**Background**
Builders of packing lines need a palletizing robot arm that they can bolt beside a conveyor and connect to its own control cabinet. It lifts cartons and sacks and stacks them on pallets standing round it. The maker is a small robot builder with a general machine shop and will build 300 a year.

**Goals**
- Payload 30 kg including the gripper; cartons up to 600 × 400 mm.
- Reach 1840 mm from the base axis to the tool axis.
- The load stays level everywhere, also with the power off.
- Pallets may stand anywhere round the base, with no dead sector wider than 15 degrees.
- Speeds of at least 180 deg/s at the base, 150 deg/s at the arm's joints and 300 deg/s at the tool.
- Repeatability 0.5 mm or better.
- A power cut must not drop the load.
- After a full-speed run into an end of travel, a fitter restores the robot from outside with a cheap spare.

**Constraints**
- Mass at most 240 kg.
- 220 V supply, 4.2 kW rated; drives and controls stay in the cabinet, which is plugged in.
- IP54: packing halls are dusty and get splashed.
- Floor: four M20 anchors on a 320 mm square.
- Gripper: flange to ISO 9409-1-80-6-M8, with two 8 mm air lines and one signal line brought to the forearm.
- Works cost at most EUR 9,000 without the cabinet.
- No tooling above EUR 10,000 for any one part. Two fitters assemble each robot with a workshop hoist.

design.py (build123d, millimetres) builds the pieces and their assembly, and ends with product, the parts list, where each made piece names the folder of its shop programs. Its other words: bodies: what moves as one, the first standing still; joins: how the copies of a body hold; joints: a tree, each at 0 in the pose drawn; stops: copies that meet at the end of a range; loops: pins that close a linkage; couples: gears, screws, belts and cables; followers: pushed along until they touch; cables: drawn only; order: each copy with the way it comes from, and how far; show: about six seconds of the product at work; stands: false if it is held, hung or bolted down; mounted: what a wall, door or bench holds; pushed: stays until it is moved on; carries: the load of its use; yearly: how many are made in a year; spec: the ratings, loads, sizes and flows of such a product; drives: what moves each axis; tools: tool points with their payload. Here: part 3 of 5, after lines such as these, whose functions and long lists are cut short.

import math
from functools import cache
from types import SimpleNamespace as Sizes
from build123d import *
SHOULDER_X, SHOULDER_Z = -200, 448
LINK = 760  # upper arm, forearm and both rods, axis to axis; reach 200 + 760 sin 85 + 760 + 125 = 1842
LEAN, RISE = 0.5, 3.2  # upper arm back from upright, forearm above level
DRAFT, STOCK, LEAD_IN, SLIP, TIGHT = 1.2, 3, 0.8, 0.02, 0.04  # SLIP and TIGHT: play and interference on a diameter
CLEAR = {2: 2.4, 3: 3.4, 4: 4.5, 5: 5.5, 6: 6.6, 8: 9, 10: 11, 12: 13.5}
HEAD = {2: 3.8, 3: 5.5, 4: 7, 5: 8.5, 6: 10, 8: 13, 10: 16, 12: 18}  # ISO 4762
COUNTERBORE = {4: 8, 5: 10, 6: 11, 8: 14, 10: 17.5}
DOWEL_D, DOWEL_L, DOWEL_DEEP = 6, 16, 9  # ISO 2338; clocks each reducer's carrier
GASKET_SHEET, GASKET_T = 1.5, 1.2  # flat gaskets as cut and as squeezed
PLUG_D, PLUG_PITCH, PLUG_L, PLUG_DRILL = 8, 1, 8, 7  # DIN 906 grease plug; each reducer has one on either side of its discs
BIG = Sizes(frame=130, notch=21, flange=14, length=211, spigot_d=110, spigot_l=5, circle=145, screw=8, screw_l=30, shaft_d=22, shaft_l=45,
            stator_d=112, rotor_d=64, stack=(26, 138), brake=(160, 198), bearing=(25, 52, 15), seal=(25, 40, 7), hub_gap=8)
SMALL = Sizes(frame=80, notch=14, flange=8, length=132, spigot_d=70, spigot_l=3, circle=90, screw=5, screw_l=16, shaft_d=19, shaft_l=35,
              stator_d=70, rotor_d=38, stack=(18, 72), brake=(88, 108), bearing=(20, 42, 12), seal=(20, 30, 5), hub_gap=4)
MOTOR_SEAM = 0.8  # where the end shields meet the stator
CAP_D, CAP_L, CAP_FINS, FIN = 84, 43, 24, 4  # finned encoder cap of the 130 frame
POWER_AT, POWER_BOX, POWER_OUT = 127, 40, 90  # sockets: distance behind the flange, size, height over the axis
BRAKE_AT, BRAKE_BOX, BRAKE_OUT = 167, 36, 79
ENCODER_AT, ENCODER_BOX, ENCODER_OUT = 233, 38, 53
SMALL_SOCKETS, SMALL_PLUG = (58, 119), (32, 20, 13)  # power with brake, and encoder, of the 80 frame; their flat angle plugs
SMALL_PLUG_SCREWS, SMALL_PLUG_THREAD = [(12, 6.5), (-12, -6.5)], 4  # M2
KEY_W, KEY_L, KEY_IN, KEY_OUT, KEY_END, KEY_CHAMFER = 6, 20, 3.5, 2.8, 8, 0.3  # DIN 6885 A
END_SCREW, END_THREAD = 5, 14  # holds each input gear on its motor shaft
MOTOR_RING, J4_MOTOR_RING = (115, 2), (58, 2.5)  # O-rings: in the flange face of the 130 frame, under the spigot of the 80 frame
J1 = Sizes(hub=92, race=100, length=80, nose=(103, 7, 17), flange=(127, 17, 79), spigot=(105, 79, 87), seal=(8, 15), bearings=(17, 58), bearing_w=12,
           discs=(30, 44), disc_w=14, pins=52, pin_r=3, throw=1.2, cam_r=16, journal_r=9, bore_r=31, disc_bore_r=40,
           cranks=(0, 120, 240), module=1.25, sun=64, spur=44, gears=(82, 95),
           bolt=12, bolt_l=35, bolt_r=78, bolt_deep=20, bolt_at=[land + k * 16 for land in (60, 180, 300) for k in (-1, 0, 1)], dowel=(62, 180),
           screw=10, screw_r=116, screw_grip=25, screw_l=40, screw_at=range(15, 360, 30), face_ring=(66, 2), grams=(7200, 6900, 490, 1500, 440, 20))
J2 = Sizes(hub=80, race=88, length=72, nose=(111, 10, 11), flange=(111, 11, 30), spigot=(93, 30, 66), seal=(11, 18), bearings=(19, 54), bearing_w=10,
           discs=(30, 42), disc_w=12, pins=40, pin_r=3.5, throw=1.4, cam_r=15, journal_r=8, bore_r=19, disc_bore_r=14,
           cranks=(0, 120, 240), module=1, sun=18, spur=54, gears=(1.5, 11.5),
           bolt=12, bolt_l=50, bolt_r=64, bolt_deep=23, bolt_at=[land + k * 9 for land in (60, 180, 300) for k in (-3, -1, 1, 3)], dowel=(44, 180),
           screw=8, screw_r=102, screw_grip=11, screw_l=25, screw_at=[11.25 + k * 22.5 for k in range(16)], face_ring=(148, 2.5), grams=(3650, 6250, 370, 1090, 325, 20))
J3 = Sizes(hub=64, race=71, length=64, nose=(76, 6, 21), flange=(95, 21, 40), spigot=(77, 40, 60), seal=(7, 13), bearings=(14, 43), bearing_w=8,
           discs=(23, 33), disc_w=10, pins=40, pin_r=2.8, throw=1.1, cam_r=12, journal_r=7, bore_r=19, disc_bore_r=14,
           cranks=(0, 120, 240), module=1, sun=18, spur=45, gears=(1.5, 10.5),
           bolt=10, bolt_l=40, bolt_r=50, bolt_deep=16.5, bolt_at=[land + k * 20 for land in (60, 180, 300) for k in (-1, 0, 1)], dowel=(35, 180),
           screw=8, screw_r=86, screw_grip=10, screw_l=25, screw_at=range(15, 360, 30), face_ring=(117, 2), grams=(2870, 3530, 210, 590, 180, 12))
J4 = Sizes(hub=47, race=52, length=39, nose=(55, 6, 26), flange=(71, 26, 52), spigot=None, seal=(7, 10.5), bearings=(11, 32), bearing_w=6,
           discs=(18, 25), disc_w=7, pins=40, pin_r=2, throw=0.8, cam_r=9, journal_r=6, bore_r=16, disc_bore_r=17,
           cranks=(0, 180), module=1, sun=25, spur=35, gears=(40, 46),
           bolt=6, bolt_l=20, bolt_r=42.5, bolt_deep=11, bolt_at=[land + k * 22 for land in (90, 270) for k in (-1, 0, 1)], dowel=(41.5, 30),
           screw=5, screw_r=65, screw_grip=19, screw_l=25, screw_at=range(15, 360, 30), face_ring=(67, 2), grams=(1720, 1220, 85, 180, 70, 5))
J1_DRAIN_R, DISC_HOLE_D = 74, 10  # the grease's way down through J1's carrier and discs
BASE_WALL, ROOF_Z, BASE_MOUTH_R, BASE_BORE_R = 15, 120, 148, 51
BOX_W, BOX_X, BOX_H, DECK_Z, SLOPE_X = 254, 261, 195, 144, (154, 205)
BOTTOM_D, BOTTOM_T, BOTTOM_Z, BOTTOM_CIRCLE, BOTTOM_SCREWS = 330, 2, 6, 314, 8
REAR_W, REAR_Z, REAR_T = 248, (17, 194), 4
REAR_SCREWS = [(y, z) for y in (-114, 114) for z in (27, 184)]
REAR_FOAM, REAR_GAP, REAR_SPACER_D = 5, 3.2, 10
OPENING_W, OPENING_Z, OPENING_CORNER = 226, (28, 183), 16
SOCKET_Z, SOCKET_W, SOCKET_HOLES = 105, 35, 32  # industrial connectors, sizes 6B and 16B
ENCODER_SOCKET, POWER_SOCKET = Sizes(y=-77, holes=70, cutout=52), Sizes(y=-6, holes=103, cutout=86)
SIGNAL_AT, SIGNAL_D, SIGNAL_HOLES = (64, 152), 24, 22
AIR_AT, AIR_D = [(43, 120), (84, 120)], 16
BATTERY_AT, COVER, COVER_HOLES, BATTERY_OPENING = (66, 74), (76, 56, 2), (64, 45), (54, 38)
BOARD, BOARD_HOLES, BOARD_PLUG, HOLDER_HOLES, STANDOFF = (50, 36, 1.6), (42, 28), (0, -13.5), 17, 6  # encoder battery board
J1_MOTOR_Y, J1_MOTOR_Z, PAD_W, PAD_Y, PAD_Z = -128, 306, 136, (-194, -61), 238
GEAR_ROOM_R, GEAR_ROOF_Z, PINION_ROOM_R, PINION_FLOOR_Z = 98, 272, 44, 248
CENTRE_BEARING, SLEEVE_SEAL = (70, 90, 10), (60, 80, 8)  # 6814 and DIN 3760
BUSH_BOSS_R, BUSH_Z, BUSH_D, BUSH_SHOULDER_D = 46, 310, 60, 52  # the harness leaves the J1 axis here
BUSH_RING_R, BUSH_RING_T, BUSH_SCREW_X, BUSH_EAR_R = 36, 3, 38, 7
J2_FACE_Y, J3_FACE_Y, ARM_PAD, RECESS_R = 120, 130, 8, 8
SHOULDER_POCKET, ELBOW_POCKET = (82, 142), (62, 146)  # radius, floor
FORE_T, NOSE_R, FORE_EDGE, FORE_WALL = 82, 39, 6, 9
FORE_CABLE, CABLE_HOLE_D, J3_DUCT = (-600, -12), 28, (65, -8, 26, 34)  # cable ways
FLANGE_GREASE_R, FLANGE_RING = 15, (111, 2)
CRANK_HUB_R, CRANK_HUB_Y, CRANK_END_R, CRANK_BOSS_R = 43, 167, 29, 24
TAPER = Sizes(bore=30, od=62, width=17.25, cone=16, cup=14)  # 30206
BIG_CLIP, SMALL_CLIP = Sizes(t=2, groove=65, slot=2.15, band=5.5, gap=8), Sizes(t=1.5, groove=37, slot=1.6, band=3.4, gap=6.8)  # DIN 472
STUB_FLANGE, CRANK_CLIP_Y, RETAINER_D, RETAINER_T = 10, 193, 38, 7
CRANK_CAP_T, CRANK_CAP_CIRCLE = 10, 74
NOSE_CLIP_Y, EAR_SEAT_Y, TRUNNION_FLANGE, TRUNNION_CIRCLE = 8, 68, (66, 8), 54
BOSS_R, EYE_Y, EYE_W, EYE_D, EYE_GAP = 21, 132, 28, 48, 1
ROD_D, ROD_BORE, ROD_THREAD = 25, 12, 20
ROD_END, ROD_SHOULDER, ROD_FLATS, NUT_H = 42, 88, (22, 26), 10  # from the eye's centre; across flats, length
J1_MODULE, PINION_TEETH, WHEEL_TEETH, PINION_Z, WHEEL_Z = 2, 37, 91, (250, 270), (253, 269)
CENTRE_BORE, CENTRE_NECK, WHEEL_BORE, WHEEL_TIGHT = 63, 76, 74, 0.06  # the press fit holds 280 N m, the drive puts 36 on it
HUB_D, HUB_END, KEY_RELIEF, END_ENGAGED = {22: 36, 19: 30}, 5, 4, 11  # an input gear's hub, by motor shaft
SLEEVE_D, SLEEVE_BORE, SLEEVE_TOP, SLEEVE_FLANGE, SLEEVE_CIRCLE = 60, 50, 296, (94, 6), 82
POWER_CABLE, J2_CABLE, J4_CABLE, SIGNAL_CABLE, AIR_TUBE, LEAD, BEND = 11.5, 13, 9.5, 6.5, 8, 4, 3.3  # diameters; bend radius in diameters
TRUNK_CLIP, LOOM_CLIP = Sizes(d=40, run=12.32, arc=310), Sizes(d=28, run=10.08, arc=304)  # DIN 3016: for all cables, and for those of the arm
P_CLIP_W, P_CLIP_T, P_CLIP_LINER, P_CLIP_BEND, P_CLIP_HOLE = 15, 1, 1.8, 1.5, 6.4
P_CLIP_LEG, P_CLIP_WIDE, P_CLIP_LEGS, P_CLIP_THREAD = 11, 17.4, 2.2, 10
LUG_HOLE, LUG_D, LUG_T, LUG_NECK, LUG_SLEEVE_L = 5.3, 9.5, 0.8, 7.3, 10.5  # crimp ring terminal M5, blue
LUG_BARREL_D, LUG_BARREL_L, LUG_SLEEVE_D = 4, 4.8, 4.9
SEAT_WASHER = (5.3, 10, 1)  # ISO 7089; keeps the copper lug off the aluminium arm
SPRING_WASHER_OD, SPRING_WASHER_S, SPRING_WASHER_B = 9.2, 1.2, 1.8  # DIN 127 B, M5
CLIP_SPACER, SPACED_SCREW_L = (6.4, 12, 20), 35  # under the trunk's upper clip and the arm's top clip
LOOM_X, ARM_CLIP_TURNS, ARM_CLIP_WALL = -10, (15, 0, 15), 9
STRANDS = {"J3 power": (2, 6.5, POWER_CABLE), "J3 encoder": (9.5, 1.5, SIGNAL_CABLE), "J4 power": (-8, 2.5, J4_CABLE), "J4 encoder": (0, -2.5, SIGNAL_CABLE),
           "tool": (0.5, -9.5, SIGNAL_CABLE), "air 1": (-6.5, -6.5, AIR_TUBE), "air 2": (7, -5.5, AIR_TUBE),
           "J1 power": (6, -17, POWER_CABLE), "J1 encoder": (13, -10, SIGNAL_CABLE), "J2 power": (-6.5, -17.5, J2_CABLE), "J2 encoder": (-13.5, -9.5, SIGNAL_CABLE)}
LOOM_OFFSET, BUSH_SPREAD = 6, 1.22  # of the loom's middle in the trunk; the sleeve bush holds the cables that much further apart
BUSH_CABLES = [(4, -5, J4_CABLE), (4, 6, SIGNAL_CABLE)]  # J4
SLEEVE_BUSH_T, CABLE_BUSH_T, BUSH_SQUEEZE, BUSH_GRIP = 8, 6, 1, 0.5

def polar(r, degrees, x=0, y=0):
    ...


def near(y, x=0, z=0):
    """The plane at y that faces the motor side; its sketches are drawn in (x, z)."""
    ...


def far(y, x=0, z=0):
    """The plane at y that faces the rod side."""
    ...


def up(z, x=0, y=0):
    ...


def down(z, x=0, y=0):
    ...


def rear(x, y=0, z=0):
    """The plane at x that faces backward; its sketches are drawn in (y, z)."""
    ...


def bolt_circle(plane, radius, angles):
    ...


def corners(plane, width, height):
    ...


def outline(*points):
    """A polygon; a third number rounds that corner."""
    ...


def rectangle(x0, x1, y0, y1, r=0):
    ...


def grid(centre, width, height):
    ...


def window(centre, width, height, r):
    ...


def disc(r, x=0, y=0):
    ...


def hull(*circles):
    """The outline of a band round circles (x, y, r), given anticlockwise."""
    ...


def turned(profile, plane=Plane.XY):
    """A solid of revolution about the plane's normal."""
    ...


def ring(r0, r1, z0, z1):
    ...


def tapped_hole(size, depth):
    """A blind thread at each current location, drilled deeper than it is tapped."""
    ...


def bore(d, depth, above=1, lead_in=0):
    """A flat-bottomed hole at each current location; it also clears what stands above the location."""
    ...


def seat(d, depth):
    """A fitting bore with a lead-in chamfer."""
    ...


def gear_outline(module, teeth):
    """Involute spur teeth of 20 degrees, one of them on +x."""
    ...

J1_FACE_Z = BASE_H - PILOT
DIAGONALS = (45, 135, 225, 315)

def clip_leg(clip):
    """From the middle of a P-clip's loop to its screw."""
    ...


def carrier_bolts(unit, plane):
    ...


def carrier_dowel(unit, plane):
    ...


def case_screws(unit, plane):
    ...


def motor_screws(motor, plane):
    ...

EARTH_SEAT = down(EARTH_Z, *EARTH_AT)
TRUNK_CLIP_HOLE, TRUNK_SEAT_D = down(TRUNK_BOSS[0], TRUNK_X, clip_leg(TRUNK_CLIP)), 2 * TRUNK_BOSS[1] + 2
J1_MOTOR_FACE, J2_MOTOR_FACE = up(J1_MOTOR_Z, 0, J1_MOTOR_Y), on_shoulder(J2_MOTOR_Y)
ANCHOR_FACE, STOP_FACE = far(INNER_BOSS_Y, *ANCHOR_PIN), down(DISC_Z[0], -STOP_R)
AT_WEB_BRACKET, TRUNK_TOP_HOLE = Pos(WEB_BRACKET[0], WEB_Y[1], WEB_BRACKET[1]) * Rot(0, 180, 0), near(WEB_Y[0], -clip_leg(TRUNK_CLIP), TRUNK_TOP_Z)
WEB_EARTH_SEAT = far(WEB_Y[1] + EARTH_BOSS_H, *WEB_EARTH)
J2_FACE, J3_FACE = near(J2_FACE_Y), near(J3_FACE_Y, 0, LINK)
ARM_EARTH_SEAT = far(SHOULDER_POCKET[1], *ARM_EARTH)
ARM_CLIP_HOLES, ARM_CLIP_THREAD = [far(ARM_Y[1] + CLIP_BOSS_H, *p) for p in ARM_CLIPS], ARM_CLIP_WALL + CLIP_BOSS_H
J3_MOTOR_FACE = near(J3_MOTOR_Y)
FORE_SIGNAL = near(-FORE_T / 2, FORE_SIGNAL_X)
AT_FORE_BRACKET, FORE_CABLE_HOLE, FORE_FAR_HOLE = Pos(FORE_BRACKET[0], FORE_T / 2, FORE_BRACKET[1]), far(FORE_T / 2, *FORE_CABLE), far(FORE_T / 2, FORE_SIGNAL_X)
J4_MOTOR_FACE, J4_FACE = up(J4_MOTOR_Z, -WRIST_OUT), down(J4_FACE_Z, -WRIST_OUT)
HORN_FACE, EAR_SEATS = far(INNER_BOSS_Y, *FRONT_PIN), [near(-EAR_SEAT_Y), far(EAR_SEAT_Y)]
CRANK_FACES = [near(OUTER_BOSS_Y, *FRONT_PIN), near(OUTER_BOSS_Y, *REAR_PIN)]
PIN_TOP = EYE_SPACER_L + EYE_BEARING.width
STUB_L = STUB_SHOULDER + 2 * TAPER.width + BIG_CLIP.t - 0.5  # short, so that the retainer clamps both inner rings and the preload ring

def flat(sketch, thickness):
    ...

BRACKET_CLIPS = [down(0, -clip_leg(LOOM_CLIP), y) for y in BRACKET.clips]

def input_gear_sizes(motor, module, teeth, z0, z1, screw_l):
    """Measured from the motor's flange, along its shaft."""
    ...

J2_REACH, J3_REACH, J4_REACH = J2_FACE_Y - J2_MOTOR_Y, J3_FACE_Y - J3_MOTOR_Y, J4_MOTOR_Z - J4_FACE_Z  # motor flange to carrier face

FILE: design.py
J1_PINION = input_gear_sizes(BIG, J1_MODULE, PINION_TEETH, J1_MOTOR_Z - PINION_Z[1], J1_MOTOR_Z - PINION_Z[0], 16)
J2_GEAR = input_gear_sizes(BIG, J2.module, J2.sun, J2_REACH - J2.gears[1] - 1, J2_REACH - 1, 70)
J3_GEAR = input_gear_sizes(BIG, J3.module, J3.sun, J3_REACH - J3.gears[1] - 1, J3_REACH - 1, 55)
J4_GEAR = input_gear_sizes(SMALL, J4.module, J4.sun, J4_REACH + J4.gears[0] - 0.5, J4_REACH + J4.gears[1] + 1, 30)


def input_gear_profile(g):
    """The outside, from the hub's mouth to the end of the teeth."""
    start, end = g.motor.hub_gap, g.motor.shaft_l + HUB_END
    hub = [(g.hub_r - 0.6, start), (g.hub_r, start + 1.5)]
    if g.z0 < end:
        return [*hub, (g.hub_r, g.z0), (g.tip_r, g.z0), (g.tip_r, g.z1)]
    return [*hub, (g.hub_r, end - 1), (g.hub_r - 1, end), (g.shank_r + 1, end), (g.shank_r, end + 1), (g.shank_r, g.z0), (g.tip_r, g.z0), (g.tip_r, g.z1)]


def input_gear(g):
    """A pinion on a hub that is keyed to the motor shaft and drawn onto its end by a screw."""
    motor = g.motor
    r, key_r = motor.shaft_d / 2, motor.shaft_d / 2 + KEY_OUT
    with BuildPart() as gear:
        add(turned([(0, motor.hub_gap), *input_gear_profile(g)[:-2], (0, g.z0)]))
        extrude(up(g.z0) * gear_outline(g.module, g.teeth), g.z1 - g.z0, dir=(0, 0, 1))
        with Locations(down(motor.hub_gap)):
            seat(motor.shaft_d, motor.shaft_l - motor.hub_gap)
        add(ring(0, key_r + 0.2, motor.shaft_l - KEY_RELIEF, motor.shaft_l), mode=Mode.SUBTRACT)  # the keyway's run-out
        extrude(rectangle(0, key_r, -KEY_W / 2, KEY_W / 2), motor.shaft_l - 1, mode=Mode.SUBTRACT)
        with Locations(up(g.seat)):
            bore(COUNTERBORE[END_SCREW], 0, above=g.z1)
            bore(CLEAR[END_SCREW], g.seat)
    return gear.part


@cache
def make_j1_pinion():
    return input_gear(J1_PINION)


@cache
def make_j2_input_gear():
    return input_gear(J2_GEAR)


@cache
def make_j3_input_gear():
    return input_gear(J3_GEAR)


@cache
def make_j4_input_gear():
    return input_gear(J4_GEAR)


CENTRE_LOW = J1_FACE_Z + J1.length  # top of the lower bearing
SUN_Z = (J1_FACE_Z + J1.gears[0] - 0.5, J1_FACE_Z + J1.gears[1] + 0.5)

def centre_gear_profile(sun_r):
    """The upper bearing is pressed on; the lower journal slides into the reducer's bearing."""
    foot, journal, neck, wheel_seat = (CENTRE_BEARING[0] - SLIP) / 2, (CENTRE_BEARING[0] + SLIP / 2) / 2, CENTRE_NECK / 2, (WHEEL_BORE + WHEEL_TIGHT) / 2
    low, high = CENTRE_LOW - CENTRE_BEARING[2], GEAR_ROOF_Z + CENTRE_BEARING[2]
    return [(foot - LEAD_IN, low), (foot, low + LEAD_IN), (foot, CENTRE_LOW), (neck - 1, CENTRE_LOW), (neck - 1, SUN_Z[0]), (sun_r, SUN_Z[0]),
            (sun_r, SUN_Z[1]), (neck, SUN_Z[1]), (neck, WHEEL_Z[0]), (wheel_seat, WHEEL_Z[0]), (wheel_seat, GEAR_ROOF_Z - 1.5), (wheel_seat - 0.5, GEAR_ROOF_Z),
            (journal, GEAR_ROOF_Z), (journal, high - LEAD_IN), (journal - LEAD_IN, high)]


@cache
def make_centre_gear():
    """Hollow, round the cable sleeve: it carries the centre wheel and drives the J1 reducer's crankshafts."""
    profile = centre_gear_profile(CENTRE_NECK / 2 - 0.5)
    with BuildPart() as gear:
        add(turned([(CENTRE_BORE / 2, profile[0][1]), *profile, (CENTRE_BORE / 2, profile[-1][1])]))
        with BuildSketch(up(SUN_Z[0])):
            add(gear_outline(J1.module, J1.sun))
            Circle(CENTRE_BORE / 2, mode=Mode.SUBTRACT)
        extrude(amount=SUN_Z[1] - SUN_Z[0], dir=(0, 0, 1))
    return gear.part


WHEEL_LEAD_IN = 0.3


@cache
def make_centre_wheel():
    """Pressed onto the centre gear; the J1 pinion drives it."""
    with BuildPart() as wheel:
        extrude(up(WHEEL_Z[0]) * gear_outline(J1_MODULE, WHEEL_TEETH), WHEEL_Z[1] - WHEEL_Z[0], dir=(0, 0, 1))
        with Locations(down(WHEEL_Z[0])):
            bore(WHEEL_BORE, WHEEL_Z[1], lead_in=WHEEL_LEAD_IN)
    return wheel.part


# ================================================================ rear plate, covers, board (drawn in y, z of the base)
SOCKET_SCREWS = [p for s in (ENCODER_SOCKET, POWER_SOCKET) for p in grid((s.y, SOCKET_Z), SOCKET_HOLES, s.holes)]
COVER_SCREWS = grid(BATTERY_AT, *COVER_HOLES)
STANDOFF_D, STANDOFF_THREAD = 4.2, 5.5


def rear_plate_outline():
    """As the laser leaves it, without the tapped holes."""
    with BuildSketch() as sketch:
        add(rectangle(-REAR_W / 2, REAR_W / 2, *REAR_Z, 4))
        for socket in (ENCODER_SOCKET, POWER_SOCKET):
            add(window((socket.y, SOCKET_Z), SOCKET_W, socket.cutout, 2), mode=Mode.SUBTRACT)
        add(window(BATTERY_AT, *BATTERY_OPENING, 2), mode=Mode.SUBTRACT)
        for points, d in ((REAR_SCREWS, CLEAR[6]), ([SIGNAL_AT], SIGNAL_D - 0.5), (grid(SIGNAL_AT, SIGNAL_HOLES, SIGNAL_HOLES), CLEAR[3]), (AIR_AT, AIR_D + 0.4)):
            with Locations(points):
                Circle(d / 2, mode=Mode.SUBTRACT)
    return sketch.sketch


@cache
def make_rear_plate():
    with BuildPart() as plate:
        extrude(rear_plate_outline(), REAR_T)
        with Locations(SOCKET_SCREWS + COVER_SCREWS):
            Hole(4 / 2)
    return plate.part


def rear_gasket_edges():
    """The corners of its outline and of its opening, and the diameter of its holes."""
    w, (z0, z1), c = OPENING_W / 2, OPENING_Z, OPENING_CORNER
    rim = [(side * REAR_W / 2, REAR_Z[k], 4) for side, k in ((-1, 0), (1, 0), (1, 1), (-1, 1))]
    return rim, [(-w, z0 + c), (c - w, z0), (w - c, z0), (w, z0 + c), (w, z1 - c), (w - c, z1), (c - w, z1), (-w, z1 - c)], REAR_SPACER_D - BUSH_GRIP


def flat_gasket(sketch):
    return flat(sketch, GASKET_SHEET)


@cache
def make_rear_gasket():
    """Closed-cell EPDM foam."""
    rim, opening, hole_d = rear_gasket_edges()
    with BuildPart() as gasket:
        with BuildSketch():
            add(outline(*rim))
            add(outline(*opening), mode=Mode.SUBTRACT)
            with Locations(REAR_SCREWS):
                Circle(hole_d / 2, mode=Mode.SUBTRACT)
        extrude(amount=REAR_FOAM)
    return gasket.part


@cache
def make_gasket_spacer():
    """Sticks in a corner of the rear gasket, and takes the force of the screw.."""
    with BuildPart() as spacer:
        add(ring(CLEAR[6] / 2, REAR_SPACER_D / 2, 0, REAR_GAP))
    return spacer.part


def cover_outline(opening=None):
    with BuildSketch() as sketch:
        RectangleRounded(*COVER[:2], 4)
        with GridLocations(*COVER_HOLES, 2, 2):
            Circle(CLEAR[4] / 2, mode=Mode.SUBTRACT)
        if opening:
            RectangleRounded(*opening, 2, mode=Mode.SUBTRACT)
    return sketch.sketch


@cache
def make_battery_cover():
    with BuildPart() as cover:
        extrude(cover_outline(), COVER[2])
        with GridLocations(*BOARD_HOLES, 2, 2):
            Hole(STANDOFF_D / 2)
    return cover.part


@cache
def make_cover_gasket():
    return flat_gasket(cover_outline(BATTERY_OPENING))


def bottom_outline(opening_r=0):
    with BuildSketch() as sketch:
        Circle(BOTTOM_D / 2)
        with PolarLocations(BOTTOM_CIRCLE / 2, BOTTOM_SCREWS, 180 / BOTTOM_SCREWS):
            Circle(CLEAR[4] / 2, mode=Mode.SUBTRACT)
        if opening_r:
            Circle(opening_r, mode=Mode.SUBTRACT)
    return sketch.sketch


@cache
def make_bottom_cover():
    """Closes the base from below.."""
    with BuildPart() as cover:
        extrude(bottom_outline(), BOTTOM_T)
    return cover.part


@cache
def make_bottom_gasket():
    return flat_gasket(bottom_outline(BASE_MOUTH_R))


def cap_gasket_outline():
    with BuildSketch() as sketch:
        Circle(CRANK_HUB_R)
        Circle(TAPER.od / 2 + 0.5, mode=Mode.SUBTRACT)
        with PolarLocations(CRANK_CAP_CIRCLE / 2, 4, DIAGONALS[0]):
            Circle(CLEAR[4] / 2, mode=Mode.SUBTRACT)
    return sketch.sketch


@cache
def make_cap_gasket():
    """Keeps the grease in the crank's hub.."""
    return flat_gasket(cap_gasket_outline())


def bush_outline(d, holes):
    """Tight in its seat and on each cable. It is slit to each hole with a knife, to take cables that have their plugs; the slits are not drawn"""
    with BuildSketch() as sketch:
        Circle((d + BUSH_SQUEEZE) / 2)
        for x, y, cable_d in holes:
            add(disc((cable_d - BUSH_GRIP) / 2, x, y), mode=Mode.SUBTRACT)
    return sketch.sketch


def sleeve_bush_outline():
    return bush_outline(BUSH_D, [(BUSH_SPREAD * x, BUSH_SPREAD * (y + LOOM_OFFSET), d) for x, y, d in STRANDS.values()])


def cable_bush_outline():
    return bush_outline(CABLE_HOLE_D, BUSH_CABLES)


@cache
def make_sleeve_bush():
    """Shuts the top of the J1 cable way against water, and holds each cable to the turntable."""
    return flat(sleeve_bush_outline(), SLEEVE_BUSH_T)


@cache
def make_cable_bush():
    return flat(cable_bush_outline(), CABLE_BUSH_T)


def bush_ring_outline():
    with BuildSketch() as sketch:
        add(hull((BUSH_SCREW_X, 0, BUSH_EAR_R), (0, 0, BUSH_RING_R)))
        mirror(about=Plane.YZ)
        Circle(BUSH_SHOULDER_D / 2, mode=Mode.SUBTRACT)
        with GridLocations(2 * BUSH_SCREW_X, 0, 2, 1):
            Circle(CLEAR[5] / 2, mode=Mode.SUBTRACT)
    return sketch.sketch


@cache
def make_bush_ring():
    """Squeezes the sleeve bush onto its shoulder.."""
    return flat(bush_ring_outline(), BUSH_RING_T)


@cache
def make_battery_board():
    """One 3.6 V lithium cell keeps the four encoders' turn counters alive, each through its own diode."""
    with BuildPart() as board:
        with BuildSketch():
            Rectangle(*BOARD[:2])
            with Locations(grid((0, 0), *BOARD_HOLES), (-HOLDER_HOLES / 2, 0), (HOLDER_HOLES / 2, 0)):
                Circle(3.2 / 2, mode=Mode.SUBTRACT)
        extrude(amount=BOARD[2])
    return board.part


# ================================================================ bought: servo motors (z along the shaft, z = 0 on the flange, sockets on +x)
BIG_SOCKETS = [rear(POWER_OUT, 0, -POWER_AT), rear(ENCODER_OUT, 0, -ENCODER_AT)]
SMALL_SOCKET_FACES = [rear(SMALL.frame / 2, 0, -z) for z in SMALL_SOCKETS]
BIG_SOCKET, SMALL_SOCKET = (23, 7), (14, 10, 4)  # M23 thread: diameter, length; the flat socket's keyed block


def groove_for(size, z, way):
    """The face groove of an O-ring (bore, cord) in the face at z; way points into the metal."""
    middle, cord = (size[0] + size[1]) / 2, size[1]
    return ring(middle - 0.68 * cord, middle + 0.68 * cord, *sorted((z - way, z + way * 0.8 * cord)))


def socket_stub(face, size):
    d, length = size
    return turned([(0, -1), (d / 2, -1), (d / 2, length), (d / 2 - 2, length), (d / 2 - 2, 1), (0, 1)], face)


def small_plug_screws(z):
    return [Location(face) * Pos(*p, z) for face in SMALL_SOCKET_FACES for p in SMALL_PLUG_SCREWS]


def seal_z(motor):
    return motor.spigot_l - motor.seal[2]


def rear_bearing_z(motor):
    return -motor.stack[1] - 2 - motor.bearing[2]


def motor_housing(motor):
    half, n = motor.frame / 2, motor.notch
    bore_r, seat_r, width = motor.stator_d / 2, motor.bearing[1] / 2, motor.bearing[2]
    shaft_r, back = motor.bearing[0] / 2 + 0.5, rear_bearing_z(motor)
    with BuildPart() as housing:
        with BuildSketch():
            Rectangle(motor.frame, motor.frame)
        extrude(amount=-motor.length)
        chamfer(housing.edges().filter_by(Axis.Z), n * 0.38)
        with BuildSketch(up(-motor.flange)):
            with GridLocations(motor.frame, motor.frame, 2, 2):
                Rectangle(2 * n, 2 * n)
        extrude(amount=-motor.length, mode=Mode.SUBTRACT)
        with BuildSketch(*[up(-z) for z in motor.stack]):
            Rectangle(motor.frame + 2, motor.frame + 2)
            Rectangle(motor.frame - MOTOR_SEAM, motor.frame - MOTOR_SEAM, mode=Mode.SUBTRACT)
        extrude(amount=-MOTOR_SEAM, mode=Mode.SUBTRACT)
        add(turned([(0, 0), (motor.spigot_d / 2 - SLIP, 0), (motor.spigot_d / 2 - SLIP, motor.spigot_l - 0.5), (motor.spigot_d / 2 - 0.5, motor.spigot_l), (0, motor.spigot_l)]))
        with Locations(motor_screws(motor, Plane.XY)):
            bore(CLEAR[motor.screw], motor.flange + 1)
        add(turned([(0, 6), (shaft_r, 6), (shaft_r, -3), (seat_r, -3), (seat_r, -3 - width), (bore_r, -3 - width), (bore_r, back + width), (seat_r, back + width), (seat_r, back),
                    (bore_r - 4, back), (bore_r - 4, 4 - motor.length), (0, 4 - motor.length)]), mode=Mode.SUBTRACT)
        add(ring(0, motor.seal[1] / 2, seal_z(motor), motor.spigot_l + 1), mode=Mode.SUBTRACT)
        if motor is BIG:
            add(ring(0, shaft_r, -motor.length - 1, 5 - motor.length), mode=Mode.SUBTRACT)
            add(groove_for(MOTOR_RING, 0, -1), mode=Mode.SUBTRACT)
            for z, size, height in ((POWER_AT, POWER_BOX, POWER_OUT), (BRAKE_AT, BRAKE_BOX, BRAKE_OUT)):
                extrude(rear(half - 1, 0, -z) * window((0, 0), size, POWER_BOX + 2, 3), height - half + 1)
            add(socket_stub(BIG_SOCKETS[0], BIG_SOCKET))
        else:
            for face in SMALL_SOCKET_FACES:
                extrude(face * window((0, 0), *SMALL_SOCKET[:2], 2), SMALL_SOCKET[2])
            with Locations(small_plug_screws(0)):
                tapped_hole(2, SMALL_PLUG_THREAD)
    return housing.part


def motor_stator(motor):
    """Laminations with their end windings."""
    outer, inner, (z0, z1) = motor.stator_d / 2, motor.rotor_d / 2 + 0.6, motor.stack
    head = motor.frame / 9
    with BuildPart() as stator:
        add(turned([(inner, -z0 - head), (inner + 3, -z0 - head), (inner + 3, -z0, 3), (outer - 3, -z0, 3), (outer - 3, -z0 - head), (outer, -z0 - head),
                    (outer, head - z1), (outer - 3, head - z1), (outer - 3, -z1, 3), (inner + 3, -z1, 3), (inner + 3, head - z1), (inner, head - z1)]))
    return stator.part


def encoder_z(motor):
    return -motor.length - 4 if motor is BIG else -motor.brake[1] - 4


def key_seat(motor):
    return rear(motor.shaft_d / 2 - KEY_IN, 0, motor.shaft_l - KEY_END - KEY_L / 2)


def motor_rotor(motor):
    """Shaft, magnet drum and brake disc; the shaft's end is keyed and tapped."""
    tip, journal, drum = (motor.shaft_d - SLIP) / 2, motor.bearing[0] / 2 - 0.03, motor.rotor_d / 2
    head, disc_z, disc_r = motor.frame / 9, -motor.brake[0], motor.stator_d / 2 - 12
    z0, z1, end = -motor.stack[0] - head, head - motor.stack[1], encoder_z(motor) - 14
    front, back = -3.05 - motor.bearing[2], rear_bearing_z(motor) + motor.bearing[2] + 0.05
    with BuildPart() as rotor:
        add(turned([(0, motor.shaft_l), (tip - 0.5, motor.shaft_l), (tip, motor.shaft_l - 0.5), (tip, motor.spigot_l), (journal, motor.spigot_l),
                    (journal, front), (journal + 3, front), (journal + 3, z0), (drum, z0), (drum, z1), (journal + 3, z1), (journal + 3, back), (journal, back),
                    (journal, disc_z + 3), (disc_r, disc_z + 3), (disc_r, disc_z + 0.2), (4.5, disc_z + 0.2), (4.5, end), (0, end)]))
        with BuildSketch(key_seat(motor)):
            SlotOverall(KEY_L, KEY_W, rotation=90)
        extrude(amount=KEY_W, mode=Mode.SUBTRACT)
        with Locations(up(motor.shaft_l)):
            tapped_hole(END_SCREW, END_THREAD)
    return rotor.part


def motor_brake(motor):
    with BuildPart() as brake:
        add(ring(8, motor.stator_d / 2 - 4, -motor.brake[1], -motor.brake[0]))
    return brake.part


def motor_encoder(motor):
    """Absolute multi-turn encoder: a body round the shaft's end and its round board."""
    z, r = encoder_z(motor), 24
    with BuildPart() as encoder:
        add(turned([(5, z + 4), (r - 4, z + 4), (r - 4, z - 12), (r, z - 12), (r, z - 13.6), (5, z - 13.6)]))
    return encoder.part


@cache
def make_encoder_cap():
    with BuildPart() as cap:
        with BuildSketch(up(-BIG.length)):
            Circle(CAP_D / 2 - FIN)
            with PolarLocations(CAP_D / 2 - FIN, CAP_FINS):
                Rectangle(2 * FIN, FIN + 1)
            add(rectangle(0, ENCODER_OUT, -ENCODER_BOX / 2, ENCODER_BOX / 2))
        extrude(amount=-CAP_L)
        add(ring(0, CAP_D / 2 - FIN - 3, 3 - BIG.length - CAP_L, -BIG.length), mode=Mode.SUBTRACT)
        add(socket_stub(BIG_SOCKETS[1], BIG_SOCKET))
    return cap.part


def motor_bearing(motor):
    with BuildPart() as bearing:
        add(ring(motor.bearing[0] / 2, motor.bearing[1] / 2, 0, motor.bearing[2]))
    return bearing.part


def motor_plug(d, length, socket):
    """A keyed right-angle plug: coupling ring and body; its cable leaves at the side."""
    with BuildPart() as plug:
        add(turned([(socket[0] / 2, 0), (d / 2 + 0.5, 0), (d / 2 + 0.5, socket[1] - 1), (d / 2 - 1, socket[1] - 1), (d / 2 - 1, socket[1] + 1), (d / 2, socket[1] + 1), (d / 2, length, 1),
                    (0, length), (0, socket[1]), (socket[0] / 2, socket[1])]))
    return plug.part


def make_small_plug():
    """A flat angle plug that two screws hold on the motor; its cable leaves at the end."""
    with BuildPart() as plug:
        extrude(window((0, 0), *SMALL_PLUG[:2], 2), SMALL_PLUG[2])
        extrude(window((0, 0), *SMALL_SOCKET[:2], 2), SMALL_SOCKET[2], mode=Mode.SUBTRACT)
        with Locations([(*p, SMALL_PLUG[2]) for p in SMALL_PLUG_SCREWS]):
            bore(CLEAR[2], SMALL_PLUG[2] + 1)
    return plug.part


def servo_motor(motor):
    return Sizes(housing=motor_housing(motor), stator=motor_stator(motor), rotor=motor_rotor(motor), brake=motor_brake(motor), encoder=motor_encoder(motor), bearing=motor_bearing(motor),
                 seal=make_shaft_seal(*motor.seal))


# ================================================================ bought: cycloidal reducers
def crank_r(unit):
    return unit.module * (unit.sun + unit.spur) / 2


def spigot_ring(unit):
    """The O-ring round the case's spigot: its size and its height."""
    return (2 * unit.spigot[0] - 3.2, 2), unit.spigot[1] + 4


def reducer_case(unit):
    """Flange, bearing races and the ring of pins."""
    steps = [s for s in (unit.nose, unit.flange, unit.spigot) if s]
    z0, z1 = unit.discs[0] - 0.5, unit.discs[1] + unit.disc_w - 0.1
    with BuildPart() as case:
        for step in steps:
            add(ring(unit.race, step[0] - SLIP * (step is unit.spigot), *step[1:]))
        with BuildSketch(up(z0)):
            Circle(unit.race + 0.5)
            Circle(unit.hub + 0.5, mode=Mode.SUBTRACT)
            with PolarLocations(unit.hub, unit.pins):
                Circle(unit.pin_r)
        extrude(amount=z1 - z0)
        with Locations(case_screws(unit, down(unit.flange[2] - unit.screw_grip))):
            bore(COUNTERBORE[unit.screw], 0, above=unit.flange[2] - unit.screw_grip - unit.flange[1] + 1.5)
            bore(CLEAR[unit.screw], unit.screw_grip)
        if unit.spigot:
            (bore_d, cord), z = spigot_ring(unit)
            add(ring(bore_d / 2, unit.spigot[0] + 1, z - 0.68 * cord, z + 0.68 * cord), mode=Mode.SUBTRACT)
        else:
            add(groove_for(FLANGE_RING, unit.flange[2], -1), mode=Mode.SUBTRACT)
    return case.part


def reducer_carrier(unit):
    """Output flange and hold flange, joined by posts that pass through the discs."""
    r, gap = unit.hub - SLIP, (unit.discs[0] - 0.1, unit.discs[1] + unit.disc_w)
    cranks = [polar(crank_r(unit), a) for a in unit.cranks]
    posts = [polar(crank_r(unit), a) for a in range(0, 360, 60) if a not in unit.cranks]
    with BuildPart() as carrier:
        add(turned([(unit.bore_r, 0), (r - 0.5, 0), (r, 0.5), (r, gap[0]), (unit.bore_r, gap[0])]))
        add(ring(unit.bore_r, r, gap[1], unit.length))
        with BuildSketch(up(gap[0])):
            with Locations(posts):
                Circle(unit.cam_r - unit.throw - 0.3)
        extrude(amount=gap[1] - gap[0])
        with Locations([(*p, unit.length) for p in cranks]):
            bore(2 * unit.journal_r + 0.08, unit.length - unit.seal[0] + 0.1)
        if unit.gears[0] < unit.length / 2:  # the spur gears lie in pockets of the bolting face
            with Locations([down(0, *p) for p in cranks]):
                bore(unit.module * (unit.spur + 2) + 3, unit.gears[1] + 1)
        with Locations(carrier_bolts(unit, down(0))):
            tapped_hole(unit.bolt, unit.bolt_deep)
        with Locations(carrier_dowel(unit, up(DOWEL_DEEP))):
            bore(DOWEL_D, DOWEL_DEEP + 1, above=0)
        add(groove_for(unit.face_ring, 0, 1), mode=Mode.SUBTRACT)
        if unit is J1:
            with Locations(up(unit.length)):
                bore(CENTRE_BEARING[1], CENTRE_BEARING[2])
                bore(CENTRE_BEARING[1] - 8, CENTRE_BEARING[2] + 1)
            with Locations(bolt_circle(down(0), SLEEVE_CIRCLE / 2, DIAGONALS)):
                tapped_hole(5, 12)
            with Locations(up(unit.length, 0, J1_DRAIN_R)):
                bore(PLUG_DRILL, unit.length + 1)
    return carrier.part


def reducer_crankshaft(unit):
    """Two opposed eccentrics and the spur gear."""
    with BuildPart() as shaft:
        add(ring(0, unit.journal_r, unit.seal[0], max(unit.length - 2, unit.gears[1])))
        for z, way in zip((unit.discs[0], unit.discs[1] + 0.6), (1, -1)):
            extrude(up(z) * disc(unit.cam_r - 0.04, way * unit.throw), unit.disc_w - 0.7)
        extrude(up(unit.gears[0]) * gear_outline(unit.module, unit.spur), unit.gears[1] - unit.gears[0], dir=(0, 0, 1))
    return shaft.part


def reducer_disc(unit):
    """One lobe fewer than the case has pins."""
    n, steps, reach = unit.pins, 8 * (unit.pins - 1), unit.pin_r + 0.15
    points = []
    for k in range(steps):
        t = 2 * math.pi * k / steps
        centre = Vector(unit.hub * math.cos(t) - unit.throw * math.cos(n * t), unit.hub * math.sin(t) - unit.throw * math.sin(n * t))
        outward = Vector(unit.hub * math.cos(t) - n * unit.throw * math.cos(n * t), unit.hub * math.sin(t) - n * unit.throw * math.sin(n * t))
        points.append(centre - outward.normalized() * reach)
    with BuildPart() as plate:
        with BuildSketch():
            with BuildLine():
                for k in range(0, steps, 2):
                    ThreePointArc(points[k], points[k + 1], points[(k + 2) % steps])
            make_face()
            Circle(unit.disc_bore_r, mode=Mode.SUBTRACT)
            with PolarLocations(crank_r(unit), 6):
                Circle(unit.cam_r, mode=Mode.SUBTRACT)
            if unit is J1:
                with PolarLocations(J1_DRAIN_R, 6, 30):
                    Circle(DISC_HOLE_D / 2, mode=Mode.SUBTRACT)
        extrude(amount=unit.disc_w - 0.3, dir=(0, 0, 1))
    return plate.part


def reducer(unit):
    """The main bearings are angular-contact rings; the output seal is a lip seal."""
    with BuildPart() as bearing:
        add(ring(unit.hub - SLIP, unit.race - 0.04, 0, unit.bearing_w))
        chamfer(bearing.edges().filter_by(GeomType.CIRCLE), 0.5)
    z0, z1 = unit.seal
    with BuildPart() as seal:
        add(turned([(unit.hub + 1.5, z0), (unit.race, z0), (unit.race, z1), (unit.race - 1.5, z1), (unit.race - 1.5, z0 + 1.5), (unit.hub + 2, z0 + 1.5), (unit.hub + 1.5, z1),
                    (unit.hub - 0.5, z1 - 0.5), (unit.hub - 0.5, z1 - 1.5)]))
    return Sizes(case=reducer_case(unit), carrier=reducer_carrier(unit), crankshaft=reducer_crankshaft(unit), disc=reducer_disc(unit), bearing=bearing.part, seal=seal.part)


# ================================================================ bought: standard parts
@cache
def make_cap_screw(d, length):
    """ISO 4762."""
    with BuildPart() as screw:
        add(turned([(0, -length), (d / 2 - 0.4, -length), (d / 2, 0.4 - length), (d / 2, 0), (HEAD[d] / 2, 0), (HEAD[d] / 2, 0.9 * d), (HEAD[d] / 2 - 0.1 * d, d), (0, d)]))
        with BuildSketch(up(d)):
            RegularPolygon(0.4 * d, 6, major_radius=False)
        extrude(amount=-0.55 * d, mode=Mode.SUBTRACT)
    return screw.part


@cache
def make_button_screw(d, length):
    """ISO 7380."""
    r, h = {3: 5.7, 4: 7.6, 6: 10.5, 8: 14}[d] / 2, 0.55 * d
    with BuildPart() as screw:
        add(turned([(0, -length), (d / 2 - 0.4, -length), (d / 2, 0.4 - length), (d / 2, 0), (r, 0), (r, 0.15 * h), (0.9 * r, 0.4 * h), (0.68 * r, 0.76 * h), (0.42 * r, h), (0, h)]))
        with BuildSketch(up(h)):
            RegularPolygon(0.3 * d, 6, major_radius=False)
        extrude(amount=-0.6 * h, mode=Mode.SUBTRACT)
    return screw.part


def make_countersunk_screw(d, length):
    """ISO 10642."""
    with BuildPart() as screw:
        add(turned([(0, -length), (d / 2 - 0.6, -length), (d / 2, 0.6 - length), (d / 2, -0.62 * d), (1.12 * d, 0), (0, 0)]))
        with BuildSketch():
            RegularPolygon(0.31 * d, 6, major_radius=False)
        extrude(amount=-0.44 * d, mode=Mode.SUBTRACT)
    return screw.part


def make_set_screw(d, length):
    """ISO 4026."""
    with BuildPart() as screw:
        add(turned([(0, -length), (0.35 * d, -length), (d / 2, 0.15 * d - length), (d / 2, -0.5), (d / 2 - 0.5, 0), (0, 0)]))
        with BuildSketch():
            RegularPolygon(d / 4, 6, major_radius=False)
        extrude(amount=-0.6 * d, mode=Mode.SUBTRACT)
    return screw.part


def make_shoulder_screw(size):
    """ISO 7379; its shoulder stands on z = 0."""
    (neck_d, neck_l), (head_d, head_l), (key_w, key_l) = size.neck, size.head, size.key
    r, m, top = (size.d - SLIP) / 2, size.thread / 2, size.length + head_l
    with BuildPart() as screw:
        add(turned([(0, -size.thread_l), (m - 0.75, -size.thread_l), (m, 0.75 - size.thread_l), (m, -neck_l), (neck_d / 2, -neck_l), (neck_d / 2, 0), (r, 0),
                    (r, size.length), (head_d / 2, size.length), (head_d / 2, top - 0.6), (head_d / 2 - 0.6, top), (0, top)]))
        with BuildSketch(up(top)):
            RegularPolygon(key_w / 2, 6, major_radius=False)
        extrude(amount=-key_l, mode=Mode.SUBTRACT)
    return screw.part


def make_wave_washer(size):
    """Three waves, at their working height."""
    wave = (size.high - size.t) / 2
    rims = [Edge.make_spline([(*polar(d / 2, a), wave + wave * math.cos(math.radians(3 * a))) for a in range(0, 360, 10)], periodic=True) for d in (size.bore, size.od)]
    with BuildPart() as washer:
        extrude(Face.make_surface_from_curves(*rims), size.t, dir=(0, 0, 1))
    return washer.part


@cache
def make_ring(bore_d, outer_d, width):
    """A washer or a sealing ring."""
    with BuildPart() as part:
        add(ring(bore_d / 2, outer_d / 2, 0, width))
    return part.part


def ball_bearing(size):
    """Its inner ring with the raceway, and its outer ring with balls and seals."""
    bore_d, outer_d, width = size
    race, pitch_r, ball_r = bore_d + 0.31 * (outer_d - bore_d), (bore_d + outer_d) / 4, 0.14 * (outer_d - bore_d)
    with BuildPart() as inner:
        add(ring(bore_d / 2, race / 2, 0, width))
        with Locations(up(width / 2)):
            Torus(pitch_r, ball_r + SLIP, mode=Mode.SUBTRACT)
    with BuildPart() as outer:
        add(ring(race / 2 + 0.05, outer_d / 2, 0, width))
        with Locations(up(width / 2)):
            Torus(pitch_r, ball_r)
    return inner.part, outer.part


def spherical_bearing(size):
    """Its ball, and its outer ring with liner and seals; z = 0 in the middle."""
    with BuildPart() as inner:
        Sphere(size.ball / 2)
        add(ring(size.bore / 2, size.od / 2, -size.width / 2, size.width / 2), mode=Mode.INTERSECT)
    with BuildPart() as outer:
        Cylinder(size.od / 2, size.outer_w)
        Sphere((size.ball + SLIP) / 2, mode=Mode.SUBTRACT)
    return inner.part, outer.part


def make_standoff():
    """Self-clinching, M3, closed at its head."""
    with BuildPart() as standoff:
        add(ring(0, STANDOFF_D / 2, 0, STANDOFF + COVER[2]))
        with Locations(up(STANDOFF + COVER[2])):
            bore(3, STANDOFF_THREAD)
    return standoff.part


def make_lock_nut():
    """ISO 4035 M20, fine or coarse."""
    with BuildPart() as nut:
        with BuildSketch():
            RegularPolygon(15, 6, major_radius=False)
        extrude(amount=NUT_H)
        add(turned([(ROD_THREAD / 2, 0), (14.8, 0), (18, 1.9), (18, NUT_H - 1.9), (14.8, NUT_H), (ROD_THREAD / 2, NUT_H)]), mode=Mode.INTERSECT)
    return nut.part


@cache
def make_dowel(d, length):
    with BuildPart() as dowel:
        Cylinder(d / 2, length, align=(Align.CENTER, Align.CENTER, Align.MIN))
        chamfer(dowel.edges().filter_by(GeomType.CIRCLE), d / 10)
    return dowel.part


def make_key():
    with BuildPart() as key:
        with BuildSketch():
            SlotOverall(KEY_L, KEY_W)
        extrude(amount=KEY_W)
        chamfer(key.faces().sort_by(Axis.Z)[0].edges() + key.faces().sort_by(Axis.Z)[-1].edges(), KEY_CHAMFER)
    return key.part


@cache
def make_o_ring(bore_d, cord):
    with BuildPart() as o_ring:
        Torus((bore_d + cord) / 2, cord / 2)
    return o_ring.part


@cache
def make_shaft_seal(shaft_d, outer_d, w):
    """The air side lies on z = 0."""
    r, h = shaft_d / 2, (outer_d - shaft_d) / 2
    case = [(0.93, 0), (1, 0.1), (1, 0.9), (0.93, 1), (0.76, 1), (0.72, 0.95), (0.72, 0.28)]
    lip = [(0.3, 0.28), (0.25, 0.42), (0.3, 0.56), (0.4, 0.62), (0.36, 0.88), (0.3, 0.95), (0.23, 0.95), (0, 0.72), (0.2, 0.28), (0.22, 0)]
    with BuildPart() as seal:
        add(turned([(r + a * h, b * w) for a, b in case] + [(r + a * w, b * w) for a, b in lip]))
    return seal.part


def make_circlip(clip):
    with BuildPart() as circlip:
        with BuildSketch():
            Circle(clip.groove / 2)
            Circle(clip.groove / 2 - clip.band, mode=Mode.SUBTRACT)
            Rectangle(clip.gap, clip.groove, align=(Align.CENTER, Align.MAX), mode=Mode.SUBTRACT)
        extrude(amount=clip.t)
    return circlip.part


TAPER_RACE = (24.7, 28.2)  # the outer raceway's radius at the back and at the mouth


def make_taper_outer_ring():
    with BuildPart() as outer:
        add(turned([(TAPER_RACE[0], 0), (TAPER.od / 2, 0, 1), (TAPER.od / 2, TAPER.cup), (TAPER_RACE[1], TAPER.cup)]))
    return outer.part


def make_taper_inner_ring():
    """With its rollers, drawn as one cone."""
    race = lambda z: TAPER_RACE[0] + (TAPER_RACE[1] - TAPER_RACE[0]) * z / TAPER.cup - 0.04
    r, low, high = TAPER.bore / 2, TAPER.width - TAPER.cone, TAPER.cup - 0.5
    with BuildPart() as inner:
        add(turned([(r, low), (r + 4, low), (r + 4, low + 1.5), (race(low + 1), low + 1), (race(high), high), (r + 7, high + 1), (r + 7, TAPER.width), (r, TAPER.width, 1)]))
    return inner.part


def buffer(size):
    """A polyurethane pad bonded between two steel plates; the lower one stands on z = 0 and has a stud."""
    r, m = size.d / 2, size.stud / 2
    with BuildPart() as base:
        add(turned([(0, -size.stud_l), (m - 0.6, -size.stud_l), (m, 0.6 - size.stud_l), (m, 0), (r, 0), (r, size.plate), (0, size.plate)]))
    with BuildPart() as pad:
        add(ring(0, r, size.plate, size.plate + size.pad))
    with BuildPart() as cap:
        add(ring(0, r, size.plate + size.pad, 2 * size.plate + size.pad))
    return base.part, pad.part, cap.part


def make_grease_plug():
    with BuildPart() as plug:
        add(turned([(0, 0), (PLUG_D / 2 - 0.5, 0), (PLUG_D / 2, -0.5), (PLUG_D / 2, 0.5 - PLUG_L), (PLUG_D / 2 - 0.5, -PLUG_L), (0, -PLUG_L)]))
        with BuildSketch():
            RegularPolygon(2, 6, major_radius=False)
        extrude(amount=-4, mode=Mode.SUBTRACT)
    return plug.part


# ================================================================ bought: connectors
SOCKET_FLANGE, SOCKET_H, SOCKET_TAIL = 4, 20, 14


def socket_flange(socket):
    return window((0, 0), SOCKET_W + 8, socket.holes + 10, 4)


def make_socket_gasket(socket):
    with BuildSketch() as sketch:
        add(socket_flange(socket))
        Rectangle(SOCKET_W, socket.cutout, mode=Mode.SUBTRACT)
        with GridLocations(SOCKET_HOLES, socket.holes, 2, 2):
            Circle(CLEAR[4] / 2, mode=Mode.SUBTRACT)
    return flat_gasket(sketch.sketch)


def make_industrial_socket(socket):
    """A bulkhead housing with its insert; it stands on its gasket, and the panel lies on z = 0."""
    with BuildPart() as housing:
        extrude(up(GASKET_T) * socket_flange(socket), SOCKET_FLANGE - GASKET_T)
        extrude(up(GASKET_T) * window((0, 0), SOCKET_W + 8, socket.holes - 10, 4), SOCKET_H - GASKET_T)
        extrude(up(SOCKET_FLANGE + 2) * window((0, 0), SOCKET_W + 2, socket.holes - 16, 2), SOCKET_H, mode=Mode.SUBTRACT)
        extrude(up(-SOCKET_TAIL) * window((0, 0), SOCKET_W - 2, socket.cutout - 6, 1), SOCKET_TAIL + SOCKET_H - 2)
        with BuildSketch(up(SOCKET_H - 2)):
            with GridLocations(8, 7, 3, int(socket.cutout / 8) - 1):
                Circle(1.3)
        extrude(amount=-6, mode=Mode.SUBTRACT)
        with Locations(corners(up(SOCKET_FLANGE), SOCKET_HOLES, socket.holes)):
            bore(CLEAR[4], SOCKET_FLANGE + 1)
    return housing.part


SIGNAL_FLANGE, SIGNAL_THREAD, SIGNAL_TAIL = 8, 7, 14
SIGNAL_BARREL, SIGNAL_L = 23, 20  # M23 x 1; the plug's ring takes the last 8, clear of wall and screws


def signal_flange():
    return window((0, 0), SIGNAL_HOLES + 8, SIGNAL_HOLES + 8, 3)


def make_signal_gasket():
    with BuildSketch() as sketch:
        add(signal_flange())
        Circle(SIGNAL_BARREL / 2 + 0.1, mode=Mode.SUBTRACT)
        with GridLocations(SIGNAL_HOLES, SIGNAL_HOLES, 2, 2):
            Circle(CLEAR[3] / 2, mode=Mode.SUBTRACT)
    return flat_gasket(sketch.sketch)


def make_signal_socket():
    """A round socket that is mounted from behind its wall, on a gasket, by blind threads; the wall lies on z = 0."""
    with BuildPart() as socket:
        extrude(up(-GASKET_T) * signal_flange(), -SIGNAL_FLANGE)
        add(turned([(0, -SIGNAL_TAIL), (10, -SIGNAL_TAIL), (10, -3), (SIGNAL_BARREL / 2, -3), (SIGNAL_BARREL / 2, SIGNAL_L), (9.5, SIGNAL_L), (9.5, SIGNAL_L - 10), (0, SIGNAL_L - 10)]))
        with BuildSketch(up(SIGNAL_L - 10)):
            with PolarLocations(5.5, 8):
                Circle(0.6)
        extrude(amount=5)
        with Locations(corners(up(-GASKET_T), SIGNAL_HOLES, SIGNAL_HOLES)):
            bore(3, SIGNAL_THREAD)
    return socket.part


AIR_TAIL, AIR_NUT, AIR_RING = 14, 4, (16.2, 20, 1.5)


def make_air_bulkhead():
    """Push-in on both sides, thread M16 x 1; its hexagon stands on a sealing ring."""
    with BuildPart() as fitting:
        with BuildSketch(up(AIR_RING[2])):
            RegularPolygon(9.5, 6, major_radius=False)
        extrude(amount=5)
        add(turned([(0, -AIR_TAIL), (AIR_D / 2, -AIR_TAIL), (AIR_D / 2, 3), (7, 3), (7, 14), (6, 14), (6, 17), (0, 17)]))
        Cylinder(AIR_TUBE / 2 + 0.1, 60, mode=Mode.SUBTRACT)
    return fitting.part


def make_bulkhead_nut():
    with BuildPart() as nut:
        with BuildSketch():
            RegularPolygon(9.5, 6, major_radius=False)
            Circle(AIR_D / 2, mode=Mode.SUBTRACT)
        extrude(amount=AIR_NUT)
    return nut.part


def make_air_port():
    """A push-in cartridge that is screwed into the forearm's wall, thread M16 x 1."""
    with BuildPart() as port:
        add(turned([(AIR_TUBE / 2 + 2, 1), (AIR_D / 2 + 1.5, 1), (AIR_D / 2 + 1.5, 0), (AIR_D / 2, 0), (AIR_D / 2, -FORE_WALL),
                    (6.5, -FORE_WALL), (6.5, -AIR_TAIL), (AIR_TUBE / 2 + 0.1, -AIR_TAIL), (AIR_TUBE / 2 + 0.1, -3), (AIR_TUBE / 2 + 2, -3)]))
    return port.part


def make_earth_lug():
    with BuildPart() as terminal:
        with BuildSketch():
            Circle(LUG_D / 2)
            with Locations((LUG_NECK / 2 - 0.1, 0)):
                Rectangle(LUG_NECK - 0.2, 0.85 * LUG_BARREL_D)  # the neck, which runs into the barrel
            Circle(LUG_HOLE / 2, mode=Mode.SUBTRACT)
        extrude(amount=LUG_T)
        with BuildSketch(Plane.YZ.offset(LUG_NECK - 0.8)):
            with Locations((0, LUG_BARREL_D / 2)):
                Circle(LUG_BARREL_D / 2)
                Circle(LUG_BARREL_D / 2 - LUG_T, mode=Mode.SUBTRACT)
        extrude(amount=LUG_BARREL_L)
    return terminal.part


def make_earth_lug_sleeve():
    with BuildPart() as sleeve:
        with BuildSketch(Plane.YZ.offset(LUG_NECK)):
            with Locations((0, LUG_BARREL_D / 2)):
                Circle(LUG_SLEEVE_D / 2)
                Circle(LUG_BARREL_D / 2 + 0.03, mode=Mode.SUBTRACT)
        extrude(amount=LUG_SLEEVE_L)
        fillet(sleeve.edges().filter_by(GeomType.CIRCLE).group_by(Axis.X)[-1].sort_by(SortBy.RADIUS)[-1], 0.2)
    return sleeve.part


def make_spring_washer():
    with BuildPart() as washer:
        Cylinder(SPRING_WASHER_OD / 2, SPRING_WASHER_S, align=(Align.CENTER, Align.CENTER, Align.MIN))
        Cylinder(SPRING_WASHER_OD / 2 - SPRING_WASHER_B, 3 * SPRING_WASHER_S, mode=Mode.SUBTRACT)
        with Locations(Location((SPRING_WASHER_OD / 2, 0, SPRING_WASHER_S / 2), (30, 0, 0))):  # the slanting split
            Box(SPRING_WASHER_OD / 2, 0.12 * SPRING_WASHER_B + 0.1, 4 * SPRING_WASHER_S, mode=Mode.SUBTRACT)
    return washer.part

def make_p_clip_band(clip):
    end = clip_leg(clip) + P_CLIP_W / 2
    r, b = clip.d / 2 + P_CLIP_LINER + P_CLIP_T / 2, P_CLIP_BEND + P_CLIP_T / 2  # to the middle of the band: the loop, the upper leg's bend
    zl, zu = r + P_CLIP_T / 2, 1.5 * P_CLIP_T + 0.2
    fall = math.asin((zl - zu - b) / (r + b))
    xb = (r + b) * math.cos(fall)
    deg = math.degrees(fall)
    with BuildPart() as band:
        with BuildLine(Plane.XZ) as path:
            Line((end, P_CLIP_T / 2), (0, P_CLIP_T / 2))
            CenterArc((0, zl), r, -90, -270 - deg)
            CenterArc((xb, zu + b), b, 180 - deg, 90 + deg)
            Line((xb, zu), (end, zu))
        with BuildSketch(Plane(origin=(end, 0, P_CLIP_T / 2), x_dir=(0, 1, 0), z_dir=(-1, 0, 0))):
            Rectangle(P_CLIP_W, P_CLIP_T)
        sweep(path=path.line)
        with Locations((clip_leg(clip), 0)):
            Cylinder(P_CLIP_HOLE / 2, 10, mode=Mode.SUBTRACT)
        fillet(band.edges().filter_by(Axis.Z).group_by(Axis.X)[-1], 0.4 * P_CLIP_W)  # the legs' rounded ends
    return band.part


def make_p_clip_liner(clip):
    r = clip.d / 2 + P_CLIP_LINER  # the band's inside
    zl = r + P_CLIP_T
    with BuildPart() as liner:
        with BuildSketch(Plane.YZ) as channel:  # a channel that grips the band's edges
            with Locations((0, (P_CLIP_T + P_CLIP_LINER - 0.8) / 2)):
                Rectangle(P_CLIP_WIDE, P_CLIP_T + P_CLIP_LINER + 0.8)
            with Locations((0, P_CLIP_T / 2)):
                Rectangle(P_CLIP_W + 0.1, P_CLIP_T + 0.1, mode=Mode.SUBTRACT)
            with Locations((0, -0.5)):
                Rectangle(P_CLIP_W - 4, 1.2, mode=Mode.SUBTRACT)
        extrude(amount=clip.run)
        revolve(channel.sketch, axis=Axis((0, 0, zl), (0, 1, 0)), revolution_arc=clip.arc)
        split(bisect_by=Plane.XY)  # the screw presses the lips flat on the face below
    return liner.part


AT_ARM = Pos(SHOULDER_X, 0, SHOULDER_Z) * Rot(0, LEAN, 0)
AT_CRANK = Pos((AT_ARM * Pos(0, 0, LINK)).position)
AT_FORE = AT_CRANK * Rot(0, RISE, 0)
AT_WRIST = Pos((AT_FORE * Pos(-LINK, 0, 0)).position)
HERE = Location()


def at(frame, planes):
    return [frame * (Location(p) if isinstance(p, Plane) else p) for p in planes]


def lifted(places, z):
    return [p * Pos(0, 0, z) for p in places]


FLIP = Rot(180, 0, 0)
SQUEEZED = Pos(0, 0, (GASKET_T - GASKET_SHEET) / 2)  # a gasket is drawn as cut, into both its faces


def drive_places(unit, case, turn):
    """Where a reducer's parts stand when its carrier is turned by that angle in its case."""
    carrier, spin = case * Rot(0, 0, turn), -unit.pins * turn
    mesh = (0.5 - unit.spur / 2) % 1 * 360 / unit.sun  # a tooth of the input gear stands in a gap of each spur gear
    return Sizes(case=case, carrier=carrier, bearings=[carrier * Pos(0, 0, z) for z in unit.bearings],
                 cranks=[carrier * Pos(*polar(crank_r(unit), a)) * Rot(0, 0, spin) for a in unit.cranks],
                 discs=[carrier * Pos(*polar(unit.throw, spin + a), z) * Rot(0, 0, a) for a, z in zip((0, 180), unit.discs)],
                 sun=carrier * Rot(0, 0, mesh - spin * unit.spur / unit.sun), mesh=mesh,
                 screws=at(case, case_screws(unit, down(unit.flange[2] - unit.screw_grip))),
                 face_ring=carrier * Pos(0, 0, 0.3 * unit.face_ring[1]), dowel=at(carrier, carrier_dowel(unit, up(-DOWEL_L / 2)))[0])


D1 = drive_places(J1, Location(up(J1_FACE_Z)), 0)
D2 = drive_places(J2, AT_ARM * Location(J2_FACE) * Rot(0, 0, LEAN), -LEAN)
D3 = drive_places(J3, AT_FORE * Location(near(J3_FACE_Y)), RISE - LEAN)
D4 = drive_places(J4, AT_WRIST * Location(J4_FACE), 0)
MOTORS = [Location(J1_MOTOR_FACE) * FLIP, Location(J2_MOTOR_FACE) * FLIP * Rot(0, 0, -90), AT_FORE * Location(J3_MOTOR_FACE) * FLIP, AT_WRIST * Location(J4_MOTOR_FACE) * FLIP * Rot(0, 0, 180)]
MOTOR_SIZES = [BIG, BIG, BIG, SMALL]
PINION_TURN = 90 + (0.5 - (270 - D1.mesh) * WHEEL_TEETH / 360) % 1 * -360 / PINION_TEETH
ROTORS = [Location(J1_MOTOR_FACE) * Rot(0, 0, PINION_TURN) * FLIP, D2.sun * Pos(0, 0, J2_REACH) * FLIP, D3.sun * Pos(0, 0, J3_REACH) * FLIP, D4.sun * Pos(0, 0, -J4_REACH)]
INPUT_GEARS = [J1_PINION, J2_GEAR, J3_GEAR, J4_GEAR]
AT_FLANGE = D4.case * Pos(0, 0, J4.flange[2])
AT_STUB = AT_ARM * Location(far(ELBOW_POCKET[1], 0, LINK))
AT_RETAINER = AT_STUB * Pos(0, 0, STUB_L + 0.5)
AT_REAR = Location(rear(BOX_X + REAR_GAP))
AT_POWER_SOCKET, AT_ENCODER_SOCKET = (AT_REAR * Pos(socket.y, SOCKET_Z, REAR_T) for socket in (POWER_SOCKET, ENCODER_SOCKET))
AT_COVER = AT_REAR * Pos(*BATTERY_AT, REAR_T + GASKET_T)
AT_BOARD = AT_COVER * Pos(0, 0, -STANDOFF) * FLIP

# rod ends: anchor, crank's rear boss, crank's front boss, horn
BOSSES = [Location(ANCHOR_FACE), AT_CRANK * Location(CRANK_FACES[1]), AT_CRANK * Location(CRANK_FACES[0]), AT_WRIST * Location(HORN_FACE)]
EYE_CENTRES = [p.position for p in lifted(BOSSES, EYE_GAP + EYE_W / 2)]
EYES = [Location(Plane(EYE_CENTRES[k], x_dir=EYE_CENTRES[k ^ 1] - EYE_CENTRES[k], z_dir=BOSSES[k].z_axis.direction)) for k in range(4)]
RODS = [EYES[k] * Rot(0, 90, 0) * Rot(0, 0, 90) for k in (0, 2)]
PIN_CAPS = lifted(BOSSES, PIN_TOP)
TAPERS = at(AT_CRANK, [near(CRANK_CLIP_Y), far(CRANK_CLIP_Y + BIG_CLIP.t)]) + at(AT_WRIST, [near(-NOSE_CLIP_Y - BIG_CLIP.t), far(NOSE_CLIP_Y + BIG_CLIP.t)])
SIGNAL_SOCKETS = [AT_REAR * Pos(*SIGNAL_AT), AT_FORE * Location(FORE_SIGNAL.offset(-FORE_WALL))]
BRACKETS = [AT_WEB_BRACKET, AT_FORE * AT_FORE_BRACKET]
# The clips: the trunk's lower one, the loom's on the web, the forearm and the upper arm, and the trunk's upper one. The last two stand on spacers.
CLIP_SPACERS = [AT_ARM * Location(ARM_CLIP_HOLES[2]), Location(TRUNK_TOP_HOLE)]
CLIP_HOLES = [Location(TRUNK_CLIP_HOLE), *at(BRACKETS[0], BRACKET_CLIPS), *at(BRACKETS[1], BRACKET_CLIPS), *at(AT_ARM, ARM_CLIP_HOLES[:2]), *lifted(CLIP_SPACERS, CLIP_SPACER[2])]
AT_TRUNK_CLIP, *CLIPS, AT_TRUNK_TOP = [hole * Rot(0, 0, turn) * Pos(-clip_leg(size), 0, 0) for hole, turn, size
                                       in zip(CLIP_HOLES, (-90, *[180] * 4, *ARM_CLIP_TURNS, 180), [TRUNK_CLIP, *[LOOM_CLIP] * 7, TRUNK_CLIP])]
EARTHS = [Location(EARTH_SEAT), Location(WEB_EARTH_SEAT), AT_ARM * Location(ARM_EARTH_SEAT.offset(SEAT_WASHER[2])) * Rot(0, 0, 180)]
